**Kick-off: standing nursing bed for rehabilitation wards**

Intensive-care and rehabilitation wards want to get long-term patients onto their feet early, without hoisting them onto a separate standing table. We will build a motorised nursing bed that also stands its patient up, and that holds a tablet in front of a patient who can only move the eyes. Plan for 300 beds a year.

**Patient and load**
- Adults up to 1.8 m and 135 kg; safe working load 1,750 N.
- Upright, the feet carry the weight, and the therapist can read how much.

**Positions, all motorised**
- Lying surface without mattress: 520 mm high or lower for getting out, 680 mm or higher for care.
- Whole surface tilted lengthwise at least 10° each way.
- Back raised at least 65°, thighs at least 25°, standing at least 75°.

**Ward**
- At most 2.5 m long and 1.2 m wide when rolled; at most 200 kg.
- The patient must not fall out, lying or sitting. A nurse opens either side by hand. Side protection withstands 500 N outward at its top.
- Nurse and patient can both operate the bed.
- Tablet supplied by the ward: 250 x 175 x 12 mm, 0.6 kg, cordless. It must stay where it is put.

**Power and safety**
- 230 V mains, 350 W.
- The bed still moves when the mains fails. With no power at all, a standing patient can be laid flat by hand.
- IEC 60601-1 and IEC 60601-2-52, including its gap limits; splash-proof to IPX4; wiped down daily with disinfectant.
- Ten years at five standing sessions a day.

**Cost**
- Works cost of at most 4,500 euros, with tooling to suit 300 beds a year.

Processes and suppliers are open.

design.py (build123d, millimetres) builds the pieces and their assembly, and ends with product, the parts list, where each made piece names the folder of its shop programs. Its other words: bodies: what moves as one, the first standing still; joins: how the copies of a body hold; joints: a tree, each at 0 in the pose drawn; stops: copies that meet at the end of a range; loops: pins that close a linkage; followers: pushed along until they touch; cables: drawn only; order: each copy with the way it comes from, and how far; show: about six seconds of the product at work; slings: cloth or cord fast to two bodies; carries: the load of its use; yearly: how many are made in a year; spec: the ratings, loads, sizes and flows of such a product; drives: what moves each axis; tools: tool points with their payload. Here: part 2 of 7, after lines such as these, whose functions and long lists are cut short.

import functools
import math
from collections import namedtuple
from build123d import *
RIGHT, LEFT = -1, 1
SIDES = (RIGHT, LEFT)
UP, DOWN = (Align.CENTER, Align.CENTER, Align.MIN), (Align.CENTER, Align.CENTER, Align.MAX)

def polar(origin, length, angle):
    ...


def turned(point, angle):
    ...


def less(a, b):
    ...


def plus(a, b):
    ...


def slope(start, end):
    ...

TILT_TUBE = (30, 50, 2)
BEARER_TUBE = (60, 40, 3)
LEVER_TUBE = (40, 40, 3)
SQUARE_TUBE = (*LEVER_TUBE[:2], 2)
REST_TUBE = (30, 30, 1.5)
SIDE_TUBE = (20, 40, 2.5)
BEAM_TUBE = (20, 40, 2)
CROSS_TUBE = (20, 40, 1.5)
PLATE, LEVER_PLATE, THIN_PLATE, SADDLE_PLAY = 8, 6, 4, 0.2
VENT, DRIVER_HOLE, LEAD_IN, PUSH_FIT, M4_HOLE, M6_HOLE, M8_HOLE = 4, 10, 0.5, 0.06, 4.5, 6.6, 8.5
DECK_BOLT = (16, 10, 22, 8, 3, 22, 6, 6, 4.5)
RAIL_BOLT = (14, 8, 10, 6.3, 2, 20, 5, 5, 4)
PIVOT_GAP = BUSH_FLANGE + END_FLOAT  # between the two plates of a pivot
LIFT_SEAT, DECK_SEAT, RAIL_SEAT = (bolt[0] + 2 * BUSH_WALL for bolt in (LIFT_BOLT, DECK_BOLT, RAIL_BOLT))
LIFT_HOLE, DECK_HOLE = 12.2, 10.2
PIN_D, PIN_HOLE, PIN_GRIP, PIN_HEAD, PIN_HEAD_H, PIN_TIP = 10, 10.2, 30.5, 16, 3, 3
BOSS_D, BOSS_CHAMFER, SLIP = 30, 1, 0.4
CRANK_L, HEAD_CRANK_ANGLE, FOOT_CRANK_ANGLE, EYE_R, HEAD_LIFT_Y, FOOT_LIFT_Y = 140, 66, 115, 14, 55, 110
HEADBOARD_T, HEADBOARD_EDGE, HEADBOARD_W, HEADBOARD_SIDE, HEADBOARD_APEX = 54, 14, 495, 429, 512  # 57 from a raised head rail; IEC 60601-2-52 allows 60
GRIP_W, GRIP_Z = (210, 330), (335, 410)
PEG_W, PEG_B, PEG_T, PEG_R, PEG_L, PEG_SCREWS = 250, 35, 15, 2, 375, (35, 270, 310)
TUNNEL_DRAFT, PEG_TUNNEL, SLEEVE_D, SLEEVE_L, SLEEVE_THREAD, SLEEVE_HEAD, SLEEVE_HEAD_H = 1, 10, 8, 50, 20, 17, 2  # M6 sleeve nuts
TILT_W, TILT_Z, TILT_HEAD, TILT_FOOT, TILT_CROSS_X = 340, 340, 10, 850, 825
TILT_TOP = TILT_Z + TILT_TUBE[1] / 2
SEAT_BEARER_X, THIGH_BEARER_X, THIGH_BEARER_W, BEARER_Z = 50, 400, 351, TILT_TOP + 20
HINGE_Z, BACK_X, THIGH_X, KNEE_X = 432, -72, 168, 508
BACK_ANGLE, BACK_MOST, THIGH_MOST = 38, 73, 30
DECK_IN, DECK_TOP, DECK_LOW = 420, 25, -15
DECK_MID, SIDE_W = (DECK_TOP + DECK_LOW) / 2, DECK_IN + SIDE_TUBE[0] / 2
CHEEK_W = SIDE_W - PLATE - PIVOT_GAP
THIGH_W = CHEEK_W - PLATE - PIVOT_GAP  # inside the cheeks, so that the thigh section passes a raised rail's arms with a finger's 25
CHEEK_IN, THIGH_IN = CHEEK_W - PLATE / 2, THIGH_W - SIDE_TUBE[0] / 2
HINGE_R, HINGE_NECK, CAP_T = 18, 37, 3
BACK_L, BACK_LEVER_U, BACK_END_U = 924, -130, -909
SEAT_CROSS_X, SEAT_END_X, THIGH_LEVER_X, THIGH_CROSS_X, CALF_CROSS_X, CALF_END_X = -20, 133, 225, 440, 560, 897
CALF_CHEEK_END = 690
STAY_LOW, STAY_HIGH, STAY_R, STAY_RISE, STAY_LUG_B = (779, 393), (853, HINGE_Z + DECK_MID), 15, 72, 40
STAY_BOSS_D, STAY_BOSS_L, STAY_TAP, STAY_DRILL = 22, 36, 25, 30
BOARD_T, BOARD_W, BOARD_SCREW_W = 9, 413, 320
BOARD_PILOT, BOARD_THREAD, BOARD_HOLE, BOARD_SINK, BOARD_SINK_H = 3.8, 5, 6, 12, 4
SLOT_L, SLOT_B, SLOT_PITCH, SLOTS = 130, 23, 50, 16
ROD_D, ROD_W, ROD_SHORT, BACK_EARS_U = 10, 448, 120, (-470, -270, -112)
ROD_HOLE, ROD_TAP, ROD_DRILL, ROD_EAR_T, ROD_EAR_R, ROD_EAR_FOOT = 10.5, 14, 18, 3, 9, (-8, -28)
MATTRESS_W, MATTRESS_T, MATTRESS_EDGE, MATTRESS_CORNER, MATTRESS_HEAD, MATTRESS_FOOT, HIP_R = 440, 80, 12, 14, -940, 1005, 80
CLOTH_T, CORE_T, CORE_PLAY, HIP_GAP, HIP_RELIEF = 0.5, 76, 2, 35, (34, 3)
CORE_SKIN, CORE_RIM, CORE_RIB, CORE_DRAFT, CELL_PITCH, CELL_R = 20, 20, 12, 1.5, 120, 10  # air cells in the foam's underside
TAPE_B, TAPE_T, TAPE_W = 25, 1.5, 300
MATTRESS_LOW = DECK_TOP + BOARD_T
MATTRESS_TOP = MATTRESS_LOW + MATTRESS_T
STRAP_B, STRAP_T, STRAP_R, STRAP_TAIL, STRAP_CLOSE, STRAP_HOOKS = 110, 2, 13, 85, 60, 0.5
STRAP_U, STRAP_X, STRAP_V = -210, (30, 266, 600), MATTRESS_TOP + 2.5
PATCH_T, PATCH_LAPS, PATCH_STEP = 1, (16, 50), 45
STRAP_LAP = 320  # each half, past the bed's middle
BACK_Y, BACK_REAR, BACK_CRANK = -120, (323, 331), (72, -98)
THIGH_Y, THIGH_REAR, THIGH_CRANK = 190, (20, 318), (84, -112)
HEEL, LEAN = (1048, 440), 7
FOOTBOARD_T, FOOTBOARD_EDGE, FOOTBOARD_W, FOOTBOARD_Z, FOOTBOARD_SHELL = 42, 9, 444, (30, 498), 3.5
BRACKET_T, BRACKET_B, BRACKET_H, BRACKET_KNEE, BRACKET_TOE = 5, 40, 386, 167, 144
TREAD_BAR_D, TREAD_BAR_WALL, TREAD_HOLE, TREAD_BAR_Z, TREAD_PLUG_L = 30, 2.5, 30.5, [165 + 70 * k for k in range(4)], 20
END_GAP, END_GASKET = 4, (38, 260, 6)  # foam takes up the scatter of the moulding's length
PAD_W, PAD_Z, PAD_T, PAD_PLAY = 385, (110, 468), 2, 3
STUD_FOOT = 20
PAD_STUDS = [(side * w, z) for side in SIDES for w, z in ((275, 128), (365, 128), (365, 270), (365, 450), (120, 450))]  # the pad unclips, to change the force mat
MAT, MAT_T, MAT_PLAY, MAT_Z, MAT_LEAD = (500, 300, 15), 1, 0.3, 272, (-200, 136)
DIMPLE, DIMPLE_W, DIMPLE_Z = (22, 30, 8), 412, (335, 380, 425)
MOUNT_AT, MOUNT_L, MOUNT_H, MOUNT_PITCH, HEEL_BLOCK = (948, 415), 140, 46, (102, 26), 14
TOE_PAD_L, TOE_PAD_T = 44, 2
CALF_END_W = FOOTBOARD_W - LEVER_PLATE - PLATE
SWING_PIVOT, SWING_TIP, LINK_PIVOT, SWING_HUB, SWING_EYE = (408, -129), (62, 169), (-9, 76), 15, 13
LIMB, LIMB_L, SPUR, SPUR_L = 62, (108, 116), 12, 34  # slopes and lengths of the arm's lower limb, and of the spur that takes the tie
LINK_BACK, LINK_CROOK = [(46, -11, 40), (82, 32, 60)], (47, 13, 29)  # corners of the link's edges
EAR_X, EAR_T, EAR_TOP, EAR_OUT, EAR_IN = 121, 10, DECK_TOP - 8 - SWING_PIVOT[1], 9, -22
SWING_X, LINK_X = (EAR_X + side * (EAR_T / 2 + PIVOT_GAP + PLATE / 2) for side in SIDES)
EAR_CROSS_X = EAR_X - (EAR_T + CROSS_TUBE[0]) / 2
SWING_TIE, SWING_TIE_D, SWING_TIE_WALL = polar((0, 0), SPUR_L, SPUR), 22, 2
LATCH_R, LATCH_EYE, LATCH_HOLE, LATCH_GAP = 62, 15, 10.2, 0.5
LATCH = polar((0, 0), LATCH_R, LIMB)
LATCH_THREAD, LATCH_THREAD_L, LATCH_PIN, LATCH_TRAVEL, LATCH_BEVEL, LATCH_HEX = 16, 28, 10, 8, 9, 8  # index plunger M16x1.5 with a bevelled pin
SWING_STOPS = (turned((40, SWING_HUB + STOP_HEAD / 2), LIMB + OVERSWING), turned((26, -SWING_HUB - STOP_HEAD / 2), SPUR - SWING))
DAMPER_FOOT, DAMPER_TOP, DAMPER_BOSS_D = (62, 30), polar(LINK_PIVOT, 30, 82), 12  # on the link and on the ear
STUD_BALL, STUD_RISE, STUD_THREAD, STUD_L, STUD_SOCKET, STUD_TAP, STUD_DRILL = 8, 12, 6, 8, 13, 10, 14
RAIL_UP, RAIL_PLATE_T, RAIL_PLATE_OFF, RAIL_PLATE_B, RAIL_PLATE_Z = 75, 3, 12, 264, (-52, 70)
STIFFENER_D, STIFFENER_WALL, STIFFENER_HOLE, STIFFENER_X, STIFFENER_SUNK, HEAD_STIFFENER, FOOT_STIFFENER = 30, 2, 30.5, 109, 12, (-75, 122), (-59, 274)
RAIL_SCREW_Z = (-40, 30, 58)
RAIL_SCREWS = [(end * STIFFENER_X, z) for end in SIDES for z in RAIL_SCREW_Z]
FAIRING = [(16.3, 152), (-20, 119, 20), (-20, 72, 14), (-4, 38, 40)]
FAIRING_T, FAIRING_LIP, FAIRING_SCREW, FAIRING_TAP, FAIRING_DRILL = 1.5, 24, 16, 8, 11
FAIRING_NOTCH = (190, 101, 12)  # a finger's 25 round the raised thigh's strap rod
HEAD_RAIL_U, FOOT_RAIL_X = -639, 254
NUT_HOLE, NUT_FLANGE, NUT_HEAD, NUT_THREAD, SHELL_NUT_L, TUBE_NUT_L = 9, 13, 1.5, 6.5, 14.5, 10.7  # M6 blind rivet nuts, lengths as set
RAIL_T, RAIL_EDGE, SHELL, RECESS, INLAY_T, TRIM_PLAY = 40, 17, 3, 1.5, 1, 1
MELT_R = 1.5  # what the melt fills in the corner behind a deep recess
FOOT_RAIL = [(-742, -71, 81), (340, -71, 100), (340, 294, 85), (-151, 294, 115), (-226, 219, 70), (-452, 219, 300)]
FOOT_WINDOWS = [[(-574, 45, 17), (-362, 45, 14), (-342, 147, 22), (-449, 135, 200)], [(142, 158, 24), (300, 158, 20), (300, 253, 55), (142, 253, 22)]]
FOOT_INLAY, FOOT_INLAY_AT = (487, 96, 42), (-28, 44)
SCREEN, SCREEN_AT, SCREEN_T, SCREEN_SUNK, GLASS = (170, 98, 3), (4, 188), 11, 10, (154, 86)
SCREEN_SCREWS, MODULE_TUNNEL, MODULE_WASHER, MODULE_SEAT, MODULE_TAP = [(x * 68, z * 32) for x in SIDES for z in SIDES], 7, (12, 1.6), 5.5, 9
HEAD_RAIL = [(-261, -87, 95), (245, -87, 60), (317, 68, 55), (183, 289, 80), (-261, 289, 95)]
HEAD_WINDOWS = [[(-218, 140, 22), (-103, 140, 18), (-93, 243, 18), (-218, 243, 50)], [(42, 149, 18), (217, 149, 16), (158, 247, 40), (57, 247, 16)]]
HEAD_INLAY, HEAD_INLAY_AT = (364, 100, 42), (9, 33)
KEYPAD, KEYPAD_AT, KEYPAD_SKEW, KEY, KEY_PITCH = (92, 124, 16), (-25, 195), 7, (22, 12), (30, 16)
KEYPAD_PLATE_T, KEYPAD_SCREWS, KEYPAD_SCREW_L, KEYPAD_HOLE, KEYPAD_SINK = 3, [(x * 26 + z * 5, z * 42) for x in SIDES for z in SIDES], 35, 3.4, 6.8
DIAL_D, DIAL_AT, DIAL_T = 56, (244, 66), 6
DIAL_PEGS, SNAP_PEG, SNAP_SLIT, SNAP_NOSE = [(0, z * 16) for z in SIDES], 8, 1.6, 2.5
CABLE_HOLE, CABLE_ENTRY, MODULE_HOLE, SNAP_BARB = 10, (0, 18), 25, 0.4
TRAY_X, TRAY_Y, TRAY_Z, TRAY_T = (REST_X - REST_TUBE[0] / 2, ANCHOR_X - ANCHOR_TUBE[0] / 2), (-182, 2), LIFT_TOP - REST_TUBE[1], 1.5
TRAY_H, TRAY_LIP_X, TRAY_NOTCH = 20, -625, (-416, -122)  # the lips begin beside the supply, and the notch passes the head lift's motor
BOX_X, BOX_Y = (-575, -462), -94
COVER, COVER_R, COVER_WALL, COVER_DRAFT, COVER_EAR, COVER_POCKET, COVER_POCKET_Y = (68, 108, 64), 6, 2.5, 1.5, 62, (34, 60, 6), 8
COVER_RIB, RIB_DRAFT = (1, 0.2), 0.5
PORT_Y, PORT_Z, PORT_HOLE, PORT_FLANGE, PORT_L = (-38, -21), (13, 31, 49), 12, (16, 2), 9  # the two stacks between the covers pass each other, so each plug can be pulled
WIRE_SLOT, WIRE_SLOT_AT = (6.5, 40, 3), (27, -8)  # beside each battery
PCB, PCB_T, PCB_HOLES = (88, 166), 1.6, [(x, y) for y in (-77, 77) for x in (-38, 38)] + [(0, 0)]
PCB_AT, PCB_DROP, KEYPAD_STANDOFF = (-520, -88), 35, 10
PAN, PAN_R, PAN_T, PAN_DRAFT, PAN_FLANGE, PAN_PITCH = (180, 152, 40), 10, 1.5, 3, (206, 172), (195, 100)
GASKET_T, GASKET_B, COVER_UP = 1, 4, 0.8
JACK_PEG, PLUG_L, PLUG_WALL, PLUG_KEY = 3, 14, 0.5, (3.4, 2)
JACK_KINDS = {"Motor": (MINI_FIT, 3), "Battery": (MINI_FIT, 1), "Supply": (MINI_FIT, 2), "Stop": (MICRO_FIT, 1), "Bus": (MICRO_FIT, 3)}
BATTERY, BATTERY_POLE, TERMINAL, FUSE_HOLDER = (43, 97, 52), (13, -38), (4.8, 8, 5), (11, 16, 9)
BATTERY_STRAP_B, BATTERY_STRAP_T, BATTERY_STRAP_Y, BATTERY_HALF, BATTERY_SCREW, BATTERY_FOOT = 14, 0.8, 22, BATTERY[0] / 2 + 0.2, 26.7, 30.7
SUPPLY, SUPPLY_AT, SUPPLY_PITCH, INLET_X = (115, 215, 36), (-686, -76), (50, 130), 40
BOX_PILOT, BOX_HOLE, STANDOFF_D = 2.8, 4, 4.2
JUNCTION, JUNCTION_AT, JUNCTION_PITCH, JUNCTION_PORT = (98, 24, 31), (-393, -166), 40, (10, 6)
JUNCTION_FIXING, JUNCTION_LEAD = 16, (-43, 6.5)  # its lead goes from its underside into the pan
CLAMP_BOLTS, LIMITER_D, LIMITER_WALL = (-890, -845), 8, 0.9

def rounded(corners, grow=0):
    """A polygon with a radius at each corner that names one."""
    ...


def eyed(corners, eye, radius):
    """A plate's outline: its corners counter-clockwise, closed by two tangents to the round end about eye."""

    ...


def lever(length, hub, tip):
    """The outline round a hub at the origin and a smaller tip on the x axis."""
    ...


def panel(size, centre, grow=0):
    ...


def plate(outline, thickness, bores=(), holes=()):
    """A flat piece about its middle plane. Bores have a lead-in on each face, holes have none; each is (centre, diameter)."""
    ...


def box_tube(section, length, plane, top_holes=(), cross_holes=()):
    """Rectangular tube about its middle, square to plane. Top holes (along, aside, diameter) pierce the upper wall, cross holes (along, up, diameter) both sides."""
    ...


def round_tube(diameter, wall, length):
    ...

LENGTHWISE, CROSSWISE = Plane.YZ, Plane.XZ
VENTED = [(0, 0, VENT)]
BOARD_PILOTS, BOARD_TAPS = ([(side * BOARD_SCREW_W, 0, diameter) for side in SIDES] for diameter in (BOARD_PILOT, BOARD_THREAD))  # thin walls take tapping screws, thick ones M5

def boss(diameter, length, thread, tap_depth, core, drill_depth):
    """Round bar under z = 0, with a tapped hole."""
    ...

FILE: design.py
def make_seat_cheek():
    span, low, step = THIGH_X - BACK_X, TILT_TOP - HINGE_Z - 4, SEAT_BEARER_X + BEARER_TUBE[0] / 2 + 4 - BACK_X
    corners = [(-HINGE_R, DECK_TOP, 24), (-HINGE_R, DECK_LOW - 3, 12), (6, DECK_LOW - 9, 6), (6, low, 12), (step, low, 4), (step, DECK_LOW, 6),
               (span + HINGE_R, DECK_LOW, 14), (span + HINGE_R, DECK_TOP, 24)]
    return plate(rounded(corners), PLATE, [((0, 0), DECK_HOLE), ((span, 0), DECK_SEAT)])


def make_stay_lug():
    return plate(eyed([(-STAY_LUG_B / 2, -STAY_RISE), (STAY_LUG_B / 2, -STAY_RISE)], (0, 0), STAY_R), PLATE, [((0, 0), DECK_HOLE)])


def make_stay_boss():
    return boss(STAY_BOSS_D, STAY_BOSS_L, DECK_BOLT[1], STAY_TAP, 8.5, STAY_DRILL)


STAY_L = math.dist(STAY_LOW, STAY_HIGH)


def make_calf_stay():
    return plate(lever(STAY_L, STAY_R, STAY_R), PLATE, [((0, 0), DECK_SEAT), ((STAY_L, 0), DECK_SEAT)])


# ---- Deck

BACK_MID = -(BACK_L + HINGE_NECK) / 2
REST_BEAM_L, REST_BEAM_V = 2 * EAR_CROSS_X + CROSS_TUBE[0], DECK_LOW - CROSS_TUBE[1] / 2
CALF_BEAM_X = (CALF_CROSS_X + CROSS_TUBE[0] / 2, CALF_END_X - LEVER_TUBE[0] / 2)
BACK_CROSS_U = (BACK_END_U, HEAD_RAIL_U - EAR_CROSS_X, HEAD_RAIL_U + EAR_CROSS_X)
BACK_BOARD = (-BACK_L, -32, (*BACK_CROSS_U, BACK_LEVER_U), (-827, -640, -435, -220))  # ends, screws, rows of slots
SEAT_BOARD = (BACK_X + 32, THIGH_X - 12, (SEAT_CROSS_X, SEAT_END_X), (56,))
THIGH_BOARD = (THIGH_X + 12, KNEE_X - 5, (THIGH_LEVER_X, THIGH_CROSS_X), (332,))
CALF_BOARD = (KNEE_X + 5, MATTRESS_FOOT - 5, (CALF_CROSS_X, CALF_END_X), (645, 805))


def make_back_side():
    with BuildPart() as side:
        add(box_tube(SIDE_TUBE, BACK_L - HINGE_NECK, LENGTHWISE))
        with Locations(*[Location((u - BACK_MID, 0, 0), (90, 0, 0)) for u in CLAMP_BOLTS]):
            Cylinder(NUT_HOLE / 2, SIDE_TUBE[0], align=UP, mode=Mode.SUBTRACT)  # the tablet arm mounts on either side
    return side.part


def make_thigh_side():
    return box_tube(SIDE_TUBE, KNEE_X - THIGH_X - 2 * HINGE_NECK, LENGTHWISE)


def make_deck_cross():
    return box_tube(CROSS_TUBE, 2 * DECK_IN, CROSSWISE, BOARD_PILOTS)


def make_seat_cross():
    return box_tube(CROSS_TUBE, 2 * CHEEK_IN, CROSSWISE, BOARD_PILOTS)


def make_knee_cross():
    """It is shallow, to stay a finger's 25 over the thigh bearer."""
    return box_tube(REST_TUBE, 2 * THIGH_IN, CROSSWISE, BOARD_PILOTS)


def make_lever_cross():
    return box_tube(LEVER_TUBE, 2 * DECK_IN, CROSSWISE, BOARD_TAPS)


def make_thigh_cross():
    return box_tube(LEVER_TUBE, 2 * THIGH_IN, CROSSWISE, BOARD_TAPS)


def make_calf_end():
    return box_tube(SQUARE_TUBE, 2 * CALF_END_W, CROSSWISE, BOARD_PILOTS)


def make_calf_cross():
    return box_tube(BEAM_TUBE, 2 * CHEEK_IN, CROSSWISE, BOARD_PILOTS)


def make_calf_beam():
    return box_tube(BEAM_TUBE, CALF_BEAM_X[1] - CALF_BEAM_X[0], LENGTHWISE, VENTED, [(STAY_HIGH[0] - sum(CALF_BEAM_X) / 2, 0, STAY_BOSS_D)])


def make_rest_beam():
    return box_tube(CROSS_TUBE, REST_BEAM_L, LENGTHWISE)


def make_side_cap():
    return plate(panel((*SIDE_TUBE[:2], 2 * SIDE_TUBE[2]), (0, 0)), CAP_T)


def hinge_lug(bore):
    """It stands on the middle of a side tube's cap."""
    foot = CAP_T - HINGE_NECK
    return plate(eyed([(foot, DECK_TOP), (foot, DECK_LOW)], (0, 0), HINGE_R), PLATE, [((0, 0), bore)])


def make_hinge_lug():
    return hinge_lug(DECK_SEAT)


def make_thigh_lug():
    return hinge_lug(DECK_HOLE)


def make_back_lever():
    head, foot = BACK_LEVER_U - LEVER_TUBE[0] / 2, BACK_LEVER_U + LEVER_TUBE[0] / 2
    corners = [(foot + 8, DECK_TOP - 6), (foot, DECK_TOP - 6), (foot, DECK_LOW), (head + 4, DECK_LOW), (head + 14, DECK_LOW - 38, 20)]
    return plate(eyed(corners, BACK_CRANK, EYE_R), LEVER_PLATE, [(BACK_CRANK, PIN_HOLE)])


def make_thigh_lever():
    """It cradles its tube, and is welded to three walls."""
    head, foot = THIGH_LEVER_X - THIGH_X - LEVER_TUBE[0] / 2, THIGH_LEVER_X - THIGH_X + LEVER_TUBE[0] / 2
    corners = [(foot + 28, DECK_TOP - 1, 8), (foot, DECK_TOP - 1), (foot, DECK_LOW), (head, DECK_LOW), (head, DECK_TOP - 1), (head - 14, DECK_TOP - 1, 6), (head - 22, DECK_LOW - 8, 20)]
    return plate(eyed(corners, THIGH_CRANK, EYE_R), LEVER_PLATE, [(THIGH_CRANK, PIN_HOLE)])


def make_calf_cheek():
    end, step = CALF_CHEEK_END - KNEE_X, CALF_CROSS_X + 20 - KNEE_X
    corners = [(-HINGE_R, DECK_TOP, 24), (-HINGE_R, DECK_LOW - 3, 15), (step, DECK_LOW - 3, 20), (end, DECK_TOP - 14, 4), (end, DECK_TOP, 4)]
    return plate(rounded(corners), PLATE, [((0, 0), DECK_SEAT)])


def deck_board(head, foot, screws, rows):
    """A section's board, with its top on z = 0; x counts as in its sizes."""
    with BuildPart() as board:
        with BuildSketch():
            with Locations(((head + foot) / 2, 0)):
                RectangleRounded(foot - head, 2 * BOARD_W, 12)
            with Locations(*[(x, 0) for x in rows]):
                with GridLocations(0, SLOT_PITCH, 1, SLOTS):
                    SlotOverall(SLOT_L, SLOT_B, mode=Mode.SUBTRACT)  # air for the mattress
        extrude(amount=-BOARD_T)
        with Locations(*[(x, side * BOARD_SCREW_W) for x in screws for side in SIDES]):
            CounterBoreHole(BOARD_HOLE / 2, BOARD_SINK / 2, BOARD_SINK_H)
    return board.part


def make_back_board():
    return deck_board(*BACK_BOARD)


def make_seat_board():
    return deck_board(*SEAT_BOARD)


def make_thigh_board():
    return deck_board(*THIGH_BOARD)


def make_calf_board():
    return deck_board(*CALF_BOARD)


def rod_ear(face):
    """Outward and up from the rod's axis; it is welded to the deck's edge, which lies so far from the bed's middle."""
    x, (top, low) = face - ROD_W, ROD_EAR_FOOT
    return plate(eyed([(x, top), (x, low), (x + 5, low, 3)], (0, 0), ROD_EAR_R), ROD_EAR_T, holes=[((0, 0), ROD_HOLE)])


def make_back_ear():
    return rod_ear(SIDE_W + SIDE_TUBE[0] / 2)


def make_cheek_ear():
    return rod_ear(CHEEK_W + PLATE / 2)


def make_thigh_ear():
    return rod_ear(THIGH_W + SIDE_TUBE[0] / 2)


def strap_rod(length):
    """It is pushed through its ears and the strap's sewn loop, and held by a screw and washer at each end."""
    with BuildPart() as rod:
        Cylinder(ROD_D / 2, length)
        with Locations(*rod.faces().filter_by(Axis.Z)):
            Hole(3, ROD_TAP)  # M6
            Hole(2.5, ROD_DRILL)
    return rod.part


ROD_LONG = BACK_EARS_U[-1] - BACK_EARS_U[0] + ROD_EAR_T


def make_long_rod():
    return strap_rod(ROD_LONG)


def make_short_rod():
    return strap_rod(ROD_SHORT)


ROD_V, STRAP_EYE = DECK_TOP + ROD_D / 2, (ROD_D + STRAP_T) / 2
STRAP_NECK = (STRAP_EYE * (1 + math.cos(math.radians(STRAP_CLOSE))) - 1.5 * STRAP_T * (1 - math.cos(math.radians(STRAP_CLOSE))) - STRAP_T - STRAP_HOOKS) / math.sin(math.radians(STRAP_CLOSE))
STRAP_LAYER = STRAP_T + STRAP_HOOKS
STRAP_THROAT = (STRAP_EYE + 1.5 * STRAP_T) * math.sin(math.radians(STRAP_CLOSE)) + STRAP_NECK * math.cos(math.radians(STRAP_CLOSE))


def strap_path(layer):
    """From the free end, as (straight, bend, inner radius). The tail runs back up and over the mattress's edge, and is box-stitched to the strap over a lap of 165."""
    drop = STRAP_V + layer * STRAP_LAYER - ROD_V - STRAP_R
    return [(STRAP_LAP + ROD_W - STRAP_EYE - STRAP_R - STRAP_T / 2, -90, STRAP_R), (drop, 180 + STRAP_CLOSE, ROD_D / 2), (STRAP_NECK, -STRAP_CLOSE, STRAP_T),
            (drop - STRAP_THROAT, 90, STRAP_R + STRAP_LAYER)]


def strap_half(layer):
    """Hook-and-loop webbing, from the rods' level: sewn into a closed loop for its rod, and long enough to meet the other half over the patient."""
    with BuildPart() as strap:
        with BuildSketch(Plane.YZ):
            with BuildLine():
                end, way = Vector(-STRAP_LAP - STRAP_T, STRAP_V + layer * STRAP_LAYER - ROD_V + STRAP_T / 2), Vector(1, 0)
                free = end = Line(end, end + way * STRAP_T) @ 1
                for straight, angle, radius in strap_path(layer):
                    end = Line(end, end + way * straight) @ 1
                    arc = JernArc(end, way, radius + STRAP_T / 2, angle)
                    end, way = arc @ 1, arc % 1
                Line(end, end + way * STRAP_TAIL)
                offset(amount=STRAP_T / 2, side=Side.BOTH, kind=Kind.ARC)
            make_face()
            with Locations(end + way * STRAP_TAIL):
                Rectangle(STRAP_T, STRAP_T + 0.1, align=(Align.MAX, Align.CENTER), mode=Mode.SUBTRACT)
            with Locations(free):
                Rectangle(2 * STRAP_T, 2 * STRAP_T, align=(Align.MAX, Align.CENTER), mode=Mode.SUBTRACT)
        extrude(amount=STRAP_B / 2, both=True)
    return strap.part


def make_under_strap():
    return strap_half(0)


def make_over_strap():
    return strap_half(1)


PATCH_RISE = (STRAP_LAYER - 3 * PATCH_T * (1 - math.cos(math.radians(PATCH_STEP)))) / math.sin(math.radians(PATCH_STEP))
PATCH_PATH = [(PATCH_LAPS[0], PATCH_STEP, PATCH_T), (PATCH_RISE, -PATCH_STEP, PATCH_T)]
PATCH_W = ROD_W - STRAP_EYE - STRAP_R - STRAP_T / 2 - STRAP_TAIL - PATCH_LAPS[0] - 2 * STRAP_T


def make_strap_patch():
    """It covers the tail's cut end, and is bar-tacked through tail and strap."""
    with BuildPart() as patch:
        with BuildLine(Plane.YZ) as path:
            end, way = Vector(0, PATCH_T / 2), Vector(1, 0)
            corners = [end]
            for straight, angle, radius in [*PATCH_PATH, (PATCH_LAPS[1], 0, 0)]:
                tangent = (radius + PATCH_T / 2) * math.tan(math.radians(abs(angle) / 2))
                corners.append(end + way * (straight + tangent))
                way = way.rotate(Axis.Z, angle)
                end = corners[-1] + way * tangent
            FilletPolyline(*[(corner.X, corner.Y) for corner in corners], radius=1.5 * PATCH_T)
        with BuildSketch(Plane.XZ):
            Rectangle(STRAP_B, PATCH_T, align=(Align.CENTER, Align.MIN))
        sweep(path=path.line)
    return patch.part


# The mattress has a foam core on each deck section, in one closed cover of waterproof stretch cloth: three sleeves, whose seams lie under the straps.
CORE_SPANS = {"Back": (MATTRESS_HEAD + CORE_PLAY, -HIP_GAP), "Seat": (BACK_X + HIP_GAP, THIGH_X), "Thigh": (THIGH_X, KNEE_X), "Calf": (KNEE_X, MATTRESS_FOOT - CORE_PLAY)}
HIP_ENDS, CORE_W = {"Back": CORE_SPANS["Back"][1], "Seat": CORE_SPANS["Seat"][0]}, MATTRESS_W - CORE_PLAY


def core_cells(name):
    """Along and across the core: the number of its cells, and their pitch."""
    head, foot = CORE_SPANS[name]
    rooms = [size - 2 * CORE_RIM + CORE_RIB for size in (foot - head, 2 * CORE_W)]
    counts = [max(2, round(room / CELL_PITCH)) for room in rooms]
    return counts, [math.floor(room / count) for room, count in zip(rooms, counts)]


def mattress_core(name):
    """On z = 0; x counts as in its sizes."""
    (head, foot), (counts, pitches) = CORE_SPANS[name], core_cells(name)
    with BuildPart() as cell:
        extrude(panel((pitches[0] - CORE_RIB, pitches[1] - CORE_RIB, CELL_R), (0, 0)), CORE_T - CORE_SKIN, taper=CORE_DRAFT)
        chamfer(cell.edges().group_by(Axis.Z)[-1], 3)
    with BuildPart() as core:
        extrude(panel((foot - head, 2 * CORE_W, MATTRESS_CORNER + CORE_PLAY), ((head + foot) / 2, 0)), CORE_T, taper=CORE_DRAFT)
        fillet(core.faces().filter_by(Axis.Z).edges(), MATTRESS_EDGE)
        with Locations(((head + foot) / 2, 0)), GridLocations(*pitches, *counts):
            add(cell.part, mode=Mode.SUBTRACT)
        if name in HIP_ENDS:
            with Locations((HIP_ENDS[name], 0)):
                Box(2 * HIP_RELIEF[0], 2 * MATTRESS_W, 2 * HIP_RELIEF[1], mode=Mode.SUBTRACT)  # the cover curves up here
    return core.part


def make_back_core():
    return mattress_core("Back")


def make_seat_core():
    return mattress_core("Seat")


def make_thigh_core():
    return mattress_core("Thigh")


def make_calf_core():
    return mattress_core("Calf")


def mattress_body(inset):
    """The outside of the mattress with its fold at the hip or, with inset, the room in its cover; from the hinges' level."""
    low, top, corner, mitre = MATTRESS_LOW + inset, MATTRESS_TOP - inset, MATTRESS_CORNER - inset, math.tan(math.radians(BACK_ANGLE / 2))
    head_low, head_top = (plus((BACK_X, 0), turned((MATTRESS_HEAD + inset, v), -BACK_ANGLE)) for v in (low, top))
    side = [(*head_low, corner), (BACK_X + low * mitre, low, HIP_R + MATTRESS_T - inset), (MATTRESS_FOOT - inset, low, corner),
            (MATTRESS_FOOT - inset, top, corner), (BACK_X + top * mitre, top, HIP_R + inset), (*head_top, corner)]
    with BuildPart() as body:
        extrude(Plane.XZ * rounded(side), MATTRESS_W - inset, both=True)
        fillet(body.faces().filter_by(Axis.Y).edges(), MATTRESS_EDGE - inset)
    return body.part


def cover_sleeve(*seams):
    """A seam is its place along the bed, and the side that is kept."""
    with BuildPart() as sleeve:
        add(mattress_body(0))
        add(mattress_body(CLOTH_T), mode=Mode.SUBTRACT)
        for x, keep in seams:
            split(bisect_by=Plane.YZ.offset(x), keep=keep)
    return sleeve.part


def make_back_cover():
    return cover_sleeve((STRAP_X[0], Keep.BOTTOM))


def make_seat_cover():
    return cover_sleeve((STRAP_X[0], Keep.TOP), (STRAP_X[1], Keep.BOTTOM))


def make_calf_cover():
    return cover_sleeve((STRAP_X[1], Keep.TOP))


def make_mattress_tape():
    """From the mattress's underside down through two slots of a board, and closed under the rib between them."""
    rib, top = SLOT_PITCH - SLOT_B, (Align.CENTER, Align.MAX)
    with BuildPart() as tape:
        with BuildSketch(Plane.YZ):
            Rectangle(rib + 2 * TAPE_T, BOARD_T + TAPE_T, align=top)
            Rectangle(rib, BOARD_T, align=top, mode=Mode.SUBTRACT)
        extrude(amount=TAPE_B / 2, both=True)
    return tape.part


# ---- Hollow mouldings: rails, headboard, footboard


def moulding(outline, windows, thickness, edge, recesses, inset, tunnels=()):
    """The outside of a hollow moulding or, with inset, the room in it. A recess is (outline for a growth, face, depth), a tunnel from skin to skin (place, diameter)."""
    with BuildPart() as body:
        with BuildSketch():
            add(rounded(outline, -inset))
            for window in windows:
                add(rounded(window, inset), mode=Mode.SUBTRACT)
        extrude(amount=thickness / 2 - inset, both=True)
        levels = body.edges().group_by(Axis.Z)
        fillet(levels[0] + levels[-1], edge - inset)
        for shape, face, depth in recesses:
            with BuildPart(mode=Mode.SUBTRACT) as recess:
                extrude(Plane.XY.offset(face * (thickness / 2 - depth - inset)) * shape(inset + TRIM_PLAY), depth + 10, dir=(0, 0, face))
                if inset:
                    fillet(recess.edges().group_by(Axis.Z)[0 if face > 0 else -1], inset - 0.1)
            if inset and depth > inset + MELT_R:
                fillet(body.edges(Select.LAST).group_by(Axis.Z)[-1 if face > 0 else 0], MELT_R)
        for place, diameter in tunnels:
            waist = diameter / 2 + inset
            with Locations(Pos(*place), Pos(*place) * Rot(180, 0, 0)):
                Cone(waist, waist + thickness * math.tan(math.radians(TUNNEL_DRAFT)), thickness, align=UP, mode=Mode.SUBTRACT)
    return body.part


def hollow(outside, holes, wall=SHELL):
    """Holes are (place, face, depth of that face from the middle plane, diameter)."""
    with BuildPart() as shell:
        add(outside(0))
        add(outside(wall), mode=Mode.SUBTRACT)
        for place, face, level, diameter in holes:
            with Locations((*place, face * level)):
                Cylinder(diameter / 2, 4 * wall, mode=Mode.SUBTRACT)
    return shell.part


def keypad_outline(grow=0, centre=KEYPAD_AT):
    half, high, skew = KEYPAD[0] / 2, KEYPAD[1] / 2, KEYPAD[1] / 2 * math.tan(math.radians(KEYPAD_SKEW))
    return rounded([(*plus(centre, corner), KEYPAD[2]) for corner in ((-half - skew, -high), (half - skew, -high), (half + skew, high), (-half + skew, high))], grow)


def disc(diameter, centre, grow=0):
    with BuildSketch() as outline:
        with Locations(centre):
            Circle(diameter / 2 + grow)
    return outline.sketch


SCREEN_FIXINGS, KEYPAD_FIXINGS, DIAL_FIXINGS = ([plus(centre, place) for place in places] for centre, places in ((SCREEN_AT, SCREEN_SCREWS), (KEYPAD_AT, KEYPAD_SCREWS), (DIAL_AT, DIAL_PEGS)))
KEYPAD_SUNK = RECESS + KEYPAD_PLATE_T + COVER_UP
STIFFENER_OFF = RAIL_T / 2 - SHELL - STIFFENER_D / 2  # from the rail's middle plane: the tubes lie on its inner skin

# A rail's outer face is +z on the right and -z on the left.
def head_rail_outside(side, inset):
    recesses = [(functools.partial(panel, HEAD_INLAY, HEAD_INLAY_AT), -side, RECESS), (functools.partial(disc, DIAL_D, DIAL_AT), -side, DIAL_T), *[(keypad_outline, face, KEYPAD_SUNK) for face in SIDES]]
    return moulding(HEAD_RAIL, HEAD_WINDOWS, RAIL_T, RAIL_EDGE, recesses, inset, [(place, MODULE_TUNNEL) for place in KEYPAD_FIXINGS])


def foot_rail_outside(side, inset):
    recesses, tunnels = [(functools.partial(panel, FOOT_INLAY, FOOT_INLAY_AT), -side, RECESS)], []
    if side == RIGHT:
        recesses += [(functools.partial(panel, SCREEN, SCREEN_AT), 1, SCREEN_SUNK)] + [(functools.partial(disc, MODULE_WASHER[0], place), -1, MODULE_SEAT) for place in SCREEN_FIXINGS]
        tunnels = [(place, MODULE_TUNNEL) for place in SCREEN_FIXINGS]
    return moulding(FOOT_RAIL, FOOT_WINDOWS, RAIL_T, RAIL_EDGE, recesses, inset, tunnels)


def fixing_holes(side):
    return [(place, side, RAIL_T / 2, NUT_HOLE) for place in RAIL_SCREWS]


def head_rail_holes(side):
    wiring = [(CABLE_ENTRY, side, RAIL_T / 2, CABLE_HOLE)] + [(KEYPAD_AT, face, RAIL_T / 2 - KEYPAD_SUNK, MODULE_HOLE) for face in (1, -1)]
    return fixing_holes(side) + wiring + [(place, -side, RAIL_T / 2 - DIAL_T, SNAP_PEG) for place in DIAL_FIXINGS]


def foot_rail_holes(side):
    wiring = [(CABLE_ENTRY, side, RAIL_T / 2, CABLE_HOLE), (SCREEN_AT, 1, RAIL_T / 2 - SCREEN_SUNK, MODULE_HOLE)]
    return fixing_holes(side) + wiring * (side == RIGHT)


def stiffener_mouths(side, span):
    """Where the tubes go in through the rail's lower edge."""
    return [(end * STIFFENER_X, span[0] - STIFFENER_SUNK, side * STIFFENER_OFF) for end in SIDES]


def side_rail(outside, holes, span, side):
    with BuildPart() as rail:
        add(hollow(functools.partial(outside, side), holes(side)))
        with Locations(*[Location(mouth, (-90, 0, 0)) for mouth in stiffener_mouths(side, span)]):
            Cylinder(STIFFENER_HOLE / 2, RAIL_EDGE + SHELL, align=UP, mode=Mode.SUBTRACT)
    return rail.part


def make_head_rail_right():
    return side_rail(head_rail_outside, head_rail_holes, HEAD_STIFFENER, RIGHT)


def make_head_rail_left():
    return side_rail(head_rail_outside, head_rail_holes, HEAD_STIFFENER, LEFT)


def make_foot_rail_right():
    return side_rail(foot_rail_outside, foot_rail_holes, FOOT_STIFFENER, RIGHT)


def make_foot_rail_left():
    return side_rail(foot_rail_outside, foot_rail_holes, FOOT_STIFFENER, LEFT)


def stiffener(span):
    """Along y at its heights in the rail, with its holes toward +z."""
    with BuildPart() as tube:
        with Locations(Location((0, sum(span) / 2, 0), (90, 0, 0))):
            add(round_tube(STIFFENER_D, STIFFENER_WALL, span[1] - span[0]))
        with Locations(*[(0, z) for z in RAIL_SCREW_Z]):
            Cylinder(NUT_HOLE / 2, STIFFENER_D, align=UP, mode=Mode.SUBTRACT)
    return tube.part


def make_head_stiffener():
    return stiffener(HEAD_STIFFENER)


def make_foot_stiffener():
    return stiffener(FOOT_STIFFENER)


def make_screen_gasket():
    return plate(panel(SCREEN, (0, 0)), GASKET_T, holes=[((0, 0), MODULE_HOLE)] + [(place, M4_HOLE) for place in SCREEN_SCREWS])


def keypad_layer(thickness, hole):
    return plate(keypad_outline(centre=(0, 0)), thickness, holes=[((0, 0), CABLE_HOLE)] + [(place, hole) for place in KEYPAD_SCREWS])


def make_keypad_gasket():
    return keypad_layer(GASKET_T, M4_HOLE)


def make_keypad_nut_plate():
    return keypad_layer(KEYPAD_PLATE_T, STANDOFF_D)


def make_keypad_plate():
    with BuildPart() as piece:
        add(keypad_layer(KEYPAD_PLATE_T, KEYPAD_HOLE))
        with Locations(*[(*place, KEYPAD_PLATE_T / 2) for place in KEYPAD_SCREWS]):
            CounterSinkHole(KEYPAD_HOLE / 2, KEYPAD_SINK / 2, counter_sink_angle=90)
    return piece.part


def make_head_inlay():
    return plate(panel(HEAD_INLAY, (0, 0)), INLAY_T)


def make_foot_inlay():
    return plate(panel(FOOT_INLAY, (0, 0)), INLAY_T)


PEG_FIXINGS = [(side * PEG_W, z) for side in SIDES for z in PEG_SCREWS]


def headboard_outside(inset):
    outline = [(-HEADBOARD_W, 0, 30), (HEADBOARD_W, 0, 30), (HEADBOARD_W, HEADBOARD_SIDE, 90), (0, HEADBOARD_APEX, 1800), (-HEADBOARD_W, HEADBOARD_SIDE, 90)]
    grips = [[(left, GRIP_Z[0], 25), (right, GRIP_Z[0], 25), (right, GRIP_Z[1], 25), (left, GRIP_Z[1], 25)] for left, right in (GRIP_W, (-GRIP_W[1], -GRIP_W[0]))]
    seats = [(functools.partial(disc, SLEEVE_HEAD, place), 1, HEADBOARD_T - SLEEVE_L) for place in PEG_FIXINGS]  # the sleeves end on the pegs, so they can't crush the tunnels
    return moulding(outline, grips, HEADBOARD_T, HEADBOARD_EDGE, seats, inset, [(place, PEG_TUNNEL) for place in PEG_FIXINGS])


HEADBOARD_HOLES = [((PEG_W, sum(PEG_SCREWS[:2]) / 2), -1, HEADBOARD_T / 2, VENT)]  # the moulding's vent, under a peg


def make_headboard():
    return hollow(headboard_outside, HEADBOARD_HOLES)


PAD = (2 * PAD_W, PAD_Z[1] - PAD_Z[0], 15)
FOOTBOARD_HOLES = [(MAT_LEAD, -1, FOOTBOARD_T / 2 - RECESS - MAT_T, CABLE_HOLE)] + [(place, -1, FOOTBOARD_T / 2 - RECESS - MAT_T, SNAP_PEG) for place in PAD_STUDS]


def footboard_outside(inset):
    """Under the mat the tread's wall lies on the four bars."""
    half, (low, top) = FOOTBOARD_W - END_GAP, FOOTBOARD_Z
    recesses = [(lambda grow: panel(PAD, (0, sum(PAD_Z) / 2), grow + PAD_PLAY), -1, RECESS), (lambda grow: panel(MAT, (0, MAT_Z), grow - TRIM_PLAY + MAT_PLAY), -1, RECESS + MAT_T)]
    recesses += [(functools.partial(panel, DIMPLE, (side * DIMPLE_W, z)), -1, RECESS) for side in SIDES for z in DIMPLE_Z]
    recesses += [(functools.partial(disc, STUD_FOOT, place), -1, RECESS + MAT_T) for place in PAD_STUDS]
    return moulding([(-half, low, 15), (half, low, 15), (half, top, 25), (-half, top, 25)], [], FOOTBOARD_T, FOOTBOARD_EDGE, recesses, inset)


def make_footboard():
    with BuildPart() as board:
        add(hollow(footboard_outside, FOOTBOARD_HOLES, FOOTBOARD_SHELL))
        with Locations(*[Location((side * FOOTBOARD_W, z, 0), (0, 90, 0)) for side in SIDES for z in TREAD_BAR_Z]):
            Cylinder(TREAD_HOLE / 2, TREAD_HOLE, mode=Mode.SUBTRACT)  # for the bars
        with Locations(Location((MAT_LEAD[0], FOOTBOARD_Z[0], 0), (90, 0, 0))):
            Cylinder(CABLE_HOLE / 2, 4 * FOOTBOARD_SHELL, mode=Mode.SUBTRACT)  # for the mat's lead
    return board.part


def make_tread_pad():
    return plate(panel(PAD, (0, 0)), PAD_T)


def make_tread_bar():
    return round_tube(TREAD_BAR_D, TREAD_BAR_WALL, 2 * FOOTBOARD_W)


def make_tread_plug():
    return boss(TREAD_BAR_D - 2 * TREAD_BAR_WALL, TREAD_PLUG_L, 8, TREAD_PLUG_L, 6.8, TREAD_PLUG_L)


TREAD_MIDDLE = sum(TREAD_BAR_Z) / len(TREAD_BAR_Z)


def make_end_gasket():
    return plate(panel((*END_GASKET[:2], 8), (0, 0)), END_GASKET[2], holes=[((0, z - TREAD_MIDDLE), TREAD_BAR_D) for z in TREAD_BAR_Z])


TREAD_SCREWS = [turned((-FOOTBOARD_T / 2, z), -LEAN) for z in TREAD_BAR_Z]
# The patient's 195 N m a side asks 1.1 kN of each corner screw, half of what it holds by friction
MOUNT_SCREWS = [(x * MOUNT_PITCH[0] / 2, z * MOUNT_PITCH[1] / 2) for x in SIDES for z in SIDES] + [(0, 0)]


def make_foot_bracket():
    corners = [(-BRACKET_TOE, 0, 2), (0, 0, 3), (*turned((0, BRACKET_H), -LEAN), 4), (*turned((-BRACKET_B, BRACKET_H), -LEAN), 4), (*turned((-BRACKET_B, BRACKET_KNEE), -LEAN), 20)]
    return plate(rounded(corners), BRACKET_T, holes=[(place, M8_HOLE) for place in TREAD_SCREWS])


def make_bracket_foot():
    half, high = MOUNT_L / 2, MOUNT_H / 2
    outline = rounded([(-half, -high, 5), (half + HEEL_BLOCK + 4, -high, 8), (half + HEEL_BLOCK + 4, high + 22, 4), (-16, high + 22, 4), (-36, high, 4), (-half, high, 5)])
    return plate(outline, LEVER_PLATE, holes=[(place, M8_HOLE) for place in MOUNT_SCREWS])


def make_toe_pad():
    return plate(panel((TOE_PAD_L, MOUNT_H, 5), ((TOE_PAD_L - MOUNT_L) / 2, 0)), TOE_PAD_T, holes=[(place, M8_HOLE) for place in MOUNT_SCREWS[:2]])


def make_heel_block():
    high = MOUNT_H / 2
    return plate(rounded([(0, -high, 3), (HEEL_BLOCK - 2, -high, 8), (HEEL_BLOCK, high, 4), (0, high, 3)]), PLATE)


def make_bracket_mount():
    (x, top), high = less((CALF_END_X, HINGE_Z + DECK_TOP), MOUNT_AT), MOUNT_H / 2
    outline = rounded([(x - 22, -high, 5), (MOUNT_L / 2 - 6, -high, 5), (MOUNT_L / 2 - 6, high, 5), (x + 40, high, 10), (x + 22, top, 3), (x - 22, top, 3)])
    return plate(outline, PLATE, [(place, 8) for place in MOUNT_SCREWS])  # M8


# ---- Rail mechanism


def make_swing_arm():
    """The lower limb's inner edge runs up the latch pin's bevel, and the pin drops into the hole behind it."""
    inner, outer = (turned((length, side * SWING_HUB), LIMB) for length, side in zip(LIMB_L, (1, -1)))
    with BuildSketch() as outline:
        add(rounded([(0, 0), SWING_TIE, (*turned((SPUR_L + SWING_HUB, -SWING_HUB), LIMB), 20), (*outer, 100), *[plus(SWING_TIP, (side * SWING_EYE, 0)) for side in (1, -1)], (*inner, 100), turned((0, SWING_HUB), LIMB)]))
        with Locations(Rot(0, 0, SPUR)):
            add(lever(SPUR_L, SWING_HUB, SWING_HUB))
        with Locations(SWING_TIP):
            Circle(SWING_EYE)
        fillet(outline.vertices().sort_by_distance(plus(SWING_TIE, (0, SWING_HUB)))[0], PLATE)
    return plate(outline.sketch, PLATE, [((0, 0), RAIL_SEAT), (SWING_TIP, RAIL_SEAT), (LATCH, LATCH_HOLE)])


def make_guide_link():
    """Broadest at its elbow, which passes round the deck's edge when the rail is up."""
    with BuildSketch() as outline:
        add(eyed([*LINK_BACK, *[plus(SWING_TIP, (side * SWING_EYE, 0)) for side in (1, -1)], LINK_CROOK], (0, 0), SWING_EYE))
        with Locations(SWING_TIP):
            Circle(SWING_EYE)
    return plate(outline.sketch, PLATE, [((0, 0), RAIL_SEAT), (SWING_TIP, RAIL_SEAT), (DAMPER_FOOT, STUD_THREAD)])


def make_swing_tie():
    with BuildPart() as tie:
        add(round_tube(SWING_TIE_D, SWING_TIE_WALL, 2 * SWING_X - PLATE))
        Cylinder(VENT / 2, SWING_TIE_D, rotation=(90, 0, 0), align=UP, mode=Mode.SUBTRACT)
    return tie.part


EAR_FOOT = [(-40, -17, 8), (12, -12, 11)]  # round the lower stop and the arm's pivot
EAR_PIVOTS = [((0, 0), RAIL_BOLT[1]), (LINK_PIVOT, RAIL_BOLT[1])]
EAR_BORES = EAR_PIVOTS + [(place, 6) for place in SWING_STOPS]
SADDLE_OUT, SADDLE_TOP = less((TILT_W + TILT_TUBE[0] / 2, TILT_TOP - HINGE_Z), SWING_PIVOT)  # the tilt rail's upper outer corner
SADDLE_IN, SADDLE_LOW = SADDLE_OUT - TILT_TUBE[0] + 5, SADDLE_TOP - TILT_TUBE[1] - SADDLE_PLAY
SADDLE = [(SADDLE_IN, SADDLE_TOP + EAR_T, 3), (SADDLE_IN, SADDLE_TOP), (SADDLE_OUT, SADDLE_TOP)]


def make_link_ear():
    """It laps a cross tube of the backrest."""
    return plate(rounded([*EAR_FOOT, (EAR_OUT, EAR_TOP, 3), (EAR_IN, EAR_TOP, 3), (EAR_IN, LINK_PIVOT[1] - 10, 40), (-13, 12, 10), (-40, 1, 8)]), EAR_T, EAR_BORES)


def make_latch_ear():
    """It laps the other face of that cross tube."""
    knee = DECK_LOW - 6 - SWING_PIVOT[1]
    return plate(eyed([(EAR_OUT, knee, 10), (EAR_OUT, EAR_TOP, 3), (EAR_IN, EAR_TOP, 3), (EAR_IN, knee - 10, 20)], LATCH, LATCH_EYE), PLATE, [(LATCH, LATCH_THREAD)])


def make_link_saddle():
    """It straddles the tilt rail, and stays a finger's 25 clear of the thigh section."""
    with BuildSketch() as outline:
        add(eyed([*SADDLE, (SADDLE_OUT, SADDLE_LOW), (SADDLE_IN, SADDLE_LOW), (SADDLE_IN, SADDLE_LOW - EAR_T, 3), *EAR_FOOT, (EAR_OUT, SWING_STOPS[0][1] + 5, 40)], LINK_PIVOT, 11))
        add(panel((28, 48, 10), (-26, 35)), mode=Mode.SUBTRACT)
    return plate(outline.sketch, EAR_T, EAR_BORES)


def make_latch_saddle():
    return plate(eyed([*SADDLE, (SADDLE_OUT, SADDLE_LOW + 4)], LATCH, LATCH_EYE), PLATE, [(LATCH, LATCH_THREAD)])


LIP_SLOPE = slope(FAIRING[2], FAIRING[3])
LIP_SCREW = Plane((*polar(FAIRING[2], FAIRING_SCREW, LIP_SLOPE), 0), x_dir=(0, 0, 1), z_dir=(*polar((0, 0), 1, LIP_SLOPE - 90), 0)).location  # on the ear's lower edge
FAIRING_LINE, FAIRING_B = [*FAIRING[:3], polar(FAIRING[2], FAIRING_LIP, LIP_SLOPE)], 2 * EAR_X + EAR_T


def rail_ear_blank():
    edge, top = RAIL_PLATE_OFF - 1, RAIL_UP + RAIL_PLATE_Z[1] - 2
    outline = rounded([(-edge, -edge, 10), (RAIL_PLATE_OFF, -edge, 10), (RAIL_PLATE_OFF, top), (RAIL_PLATE_OFF - 5, top, 3), *FAIRING[1:]])
    return plate(outline, EAR_T, EAR_PIVOTS, [(DAMPER_TOP, DAMPER_BOSS_D + SLIP)])


def make_rail_ear():
    with BuildPart() as ear:
        add(rail_ear_blank())
        with Locations(LIP_SCREW):
            Hole(2, FAIRING_TAP)  # M4
            Hole(1.65, FAIRING_DRILL)
    return ear.part


def make_head_rail_cover():
    ways = [slope(start, end) - 90 for start, end in zip(FAIRING_LINE, FAIRING_LINE[1:])]
    outer = [(*polar(corner, FAIRING_T / math.cos(math.radians(after - before) / 2), (before + after) / 2), *[radius + FAIRING_T for radius in corner[2:]])
             for corner, before, after in zip(FAIRING_LINE, ways[:1] + ways, ways + ways[-1:])]
    with BuildPart() as cover:
        extrude(rounded(outer + FAIRING_LINE[::-1]), FAIRING_B / 2, both=True)
        with Locations(*[Pos(0, 0, end * EAR_X) * LIP_SCREW for end in SIDES]):
            Cylinder(M4_HOLE / 2, 4 * FAIRING_T, mode=Mode.SUBTRACT)
    return cover.part


def fairing_notch():
    breadth, top, radius = FAIRING_NOTCH
    return panel((2 * top, breadth, radius), (0, 0))


def make_foot_rail_cover():
    with BuildPart() as cover:
        add(make_head_rail_cover())
        extrude(Plane.YZ * fairing_notch(), RAIL_T, both=True, mode=Mode.SUBTRACT)
    return cover.part


DAMPER_BOSS_L = EAR_T + PIVOT_GAP + PLATE


def make_damper_boss():
    """It is welded at its back, so that no bead stands in the link's way."""
    return boss(DAMPER_BOSS_D, DAMPER_BOSS_L, STUD_THREAD, STUD_TAP, 5, STUD_DRILL)


def make_rail_plate():
    middle, high = (0, sum(RAIL_PLATE_Z) / 2), RAIL_PLATE_Z[1] - RAIL_PLATE_Z[0]
    with BuildSketch() as outline:
        add(panel((RAIL_PLATE_B, high, 8), middle))
        add(panel((190, high - 30, 15), middle), mode=Mode.SUBTRACT)
    return plate(outline.sketch, RAIL_PLATE_T, holes=[(place, M6_HOLE) for place in RAIL_SCREWS])


# ---- Electrics

COVER_SCREWS = [(x, BOX_Y + side * COVER_EAR) for x in BOX_X for side in SIDES]
STRAP_SCREWS = [(x + side * BATTERY_SCREW, BOX_Y + BATTERY_STRAP_Y) for x in BOX_X for side in SIDES]
STANDOFFS = [plus(PCB_AT, (y, x)) for x, y in PCB_HOLES]
SUPPLY_SCREWS, PAN_SCREWS = ([plus(middle, (x * pitch[0] / 2, y * pitch[1] / 2)) for x in SIDES for y in SIDES] for middle, pitch in ((SUPPLY_AT, SUPPLY_PITCH), (PCB_AT, PAN_PITCH)))
JUNCTION_SCREWS = [plus(JUNCTION_AT, (end * JUNCTION_FIXING, 0)) for end in SIDES]
TRAY_HOLES = ([(place, BOX_PILOT) for place in COVER_SCREWS + STRAP_SCREWS + PAN_SCREWS] + [(place, STANDOFF_D) for place in STANDOFFS]
              + [(place, M4_HOLE) for place in (*SUPPLY_SCREWS, *JUNCTION_SCREWS, plus(JUNCTION_AT, JUNCTION_LEAD))])


def tray_sheet(lip=0):
    """The tray's top between its two bends or, with the lips' breadth, its flat."""
    (head, foot), near, far, (x, y) = TRAY_X, TRAY_Y[0] + 2 * TRAY_T, TRAY_Y[1] - 2 * TRAY_T, TRAY_NOTCH
    with BuildSketch() as sheet:
        add(rounded([(head, near), (foot, near), (foot, y), (x, y, 6), (x, far), (head, far)]))
        if lip:
            Polygon((TRAY_LIP_X, near), (TRAY_LIP_X, near - lip), (foot, near - lip), (foot, near), align=None)
            Polygon((TRAY_LIP_X, far), (x, far), (x, far + lip), (TRAY_LIP_X, far + lip), align=None)
        for middle in BOX_X:
            for side in SIDES:
                add(panel(WIRE_SLOT, (middle + side * WIRE_SLOT_AT[0], BOX_Y + WIRE_SLOT_AT[1])), mode=Mode.SUBTRACT)
        for place, diameter in TRAY_HOLES:
            with Locations(place):
                Circle(diameter / 2, mode=Mode.SUBTRACT)
    return sheet.sketch


def make_tray():
    with BuildPart() as tray:
        extrude(tray_sheet(), TRAY_T, dir=(0, 0, -1))
        for y, way, end in ((TRAY_Y[0], 1, TRAY_X[1]), (TRAY_Y[1], -1, TRAY_NOTCH[0])):
            inner, top = y + way * TRAY_T, y + way * 3 * TRAY_T
            lip = rounded([(y, -TRAY_H), (inner, -TRAY_H), (inner, -TRAY_T, TRAY_T), (top, -TRAY_T), (top, 0), (y, 0, 2 * TRAY_T)])
            extrude(Plane.YZ.offset(TRAY_LIP_X) * lip, end - TRAY_LIP_X, dir=(1, 0, 0))
    return tray.part


def cover_body(inset):
    with BuildPart() as body:
        with BuildSketch():
            RectangleRounded(COVER[0] - 2 * inset, COVER[1] - 2 * inset, COVER_R - inset)
        extrude(amount=COVER[2] - inset, taper=COVER_DRAFT)
        fillet(body.edges().group_by(Axis.Z)[-1], 4 - inset)
        with BuildPart(mode=Mode.SUBTRACT) as pocket:
            extrude(Plane.XY.offset(COVER[2] - COVER_POCKET[2] - inset) * panel((*COVER_POCKET[:2], 5), (0, COVER_POCKET_Y), inset), COVER_POCKET[2] + 1, taper=-10)
            fillet(pocket.edges().group_by(Axis.Z)[0], COVER_WALL / 2 + inset)
        fillet(body.faces().filter_by(Axis.Z).sort_by(Axis.Z)[-1].inner_wires()[0].edges(), COVER_WALL / 2)
    return body.part


def cover_room():
    """A rib on each end wall keeps the battery in its strap."""
    crest = BATTERY[1] / 2 + COVER_RIB[1] + BATTERY[2] * math.tan(math.radians(RIB_DRAFT))
    with BuildPart() as room:
        add(cover_body(COVER_WALL))
        with BuildSketch():
            with PolarLocations(crest, 2, 90):
                Rectangle(COVER_R, COVER_RIB[0], align=(Align.MIN, Align.CENTER))
        extrude(amount=COVER[2], taper=-RIB_DRAFT, mode=Mode.SUBTRACT)
    return room.part


def cover_moulding():
    with BuildPart() as cover:
        add(cover_body(0))
        with BuildSketch():
            SlotOverall(2 * COVER_EAR + 14, 16, rotation=90)
        extrude(amount=COVER_WALL)
        add(cover_room(), mode=Mode.SUBTRACT)
        with Locations((0, COVER_EAR), (0, -COVER_EAR)):
            Hole(BOX_HOLE / 2)
    return cover.part


def cover_port(way, level):
    """On the cover's head (-1) or foot (1) side, with z out of the wall and x toward the bed's left."""
    lean, z = math.tan(math.radians(COVER_DRAFT)), PORT_Z[level]
    return Plane((way * (COVER[0] / 2 - z * lean), PORT_Y[way > 0], z), x_dir=(0, 1, 0), z_dir=(way, 0, lean)).location


COVER_PORTS = [cover_port(way, level) for way in SIDES for level in range(len(PORT_Z))]


def make_box_cover():
    with BuildPart() as cover:
        add(cover_moulding())
        with Locations(*COVER_PORTS):
            Cylinder(PORT_HOLE / 2, 4 * COVER_WALL, mode=Mode.SUBTRACT)
    return cover.part


def make_cover_gasket():
    rim = (*COVER[:2], COVER_R)
    with BuildSketch() as outline:
        add(panel(rim, (0, 0), 1))
        SlotOverall(2 * COVER_EAR + 14, 16, rotation=90)
        add(panel(rim, (0, 0), 1 - GASKET_B), mode=Mode.SUBTRACT)
    return plate(outline.sketch, GASKET_T, holes=[((0, side * COVER_EAR), BOX_HOLE) for side in SIDES])


PAN_HOLES = [(less(place, PCB_AT), BOX_HOLE) for place in PAN_SCREWS]


def pan_body(grow):
    with BuildPart() as body:
        extrude(panel((*PAN[:2], PAN_R), (0, 0), grow), PAN[2] + grow, taper=PAN_DRAFT)
        fillet(body.edges().group_by(Axis.Z)[-1], PAN_R / 2 + grow)
    return body.part


def make_board_pan():
    """Upside down, on its flange."""
    with BuildPart() as pan:
        Box(*PAN_FLANGE, PAN_T, align=UP)
        add(pan_body(PAN_T))
        add(pan_body(0), mode=Mode.SUBTRACT)
        with GridLocations(*PAN_PITCH, 2, 2):
            Hole(BOX_HOLE / 2)
    return pan.part


def make_pan_gasket():
    with BuildSketch() as outline:
        RectangleRounded(*PAN_FLANGE, 2)
        RectangleRounded(*PAN[:2], PAN_R, mode=Mode.SUBTRACT)
    return plate(outline.sketch, GASKET_T, holes=PAN_HOLES)


def jack_breadth(kind):
    family, columns = JACK_KINDS[kind]
    return family.breadth + (columns - 1) * family.pitch


def plug_outline(kind):
    """A plug's moulded body and its key, up from the board's top."""
    half, top, key = jack_breadth(kind) / 2 + PLUG_WALL, JACK_KINDS[kind][0].height + PLUG_WALL, PLUG_KEY[0] / 2
    right = [(half, -PLUG_WALL, 1), (half, top, 1), (key, top), (key, top + PLUG_KEY[1], 1)]
    return rounded(right + [(-corner[0], *corner[1:]) for corner in reversed(right)])
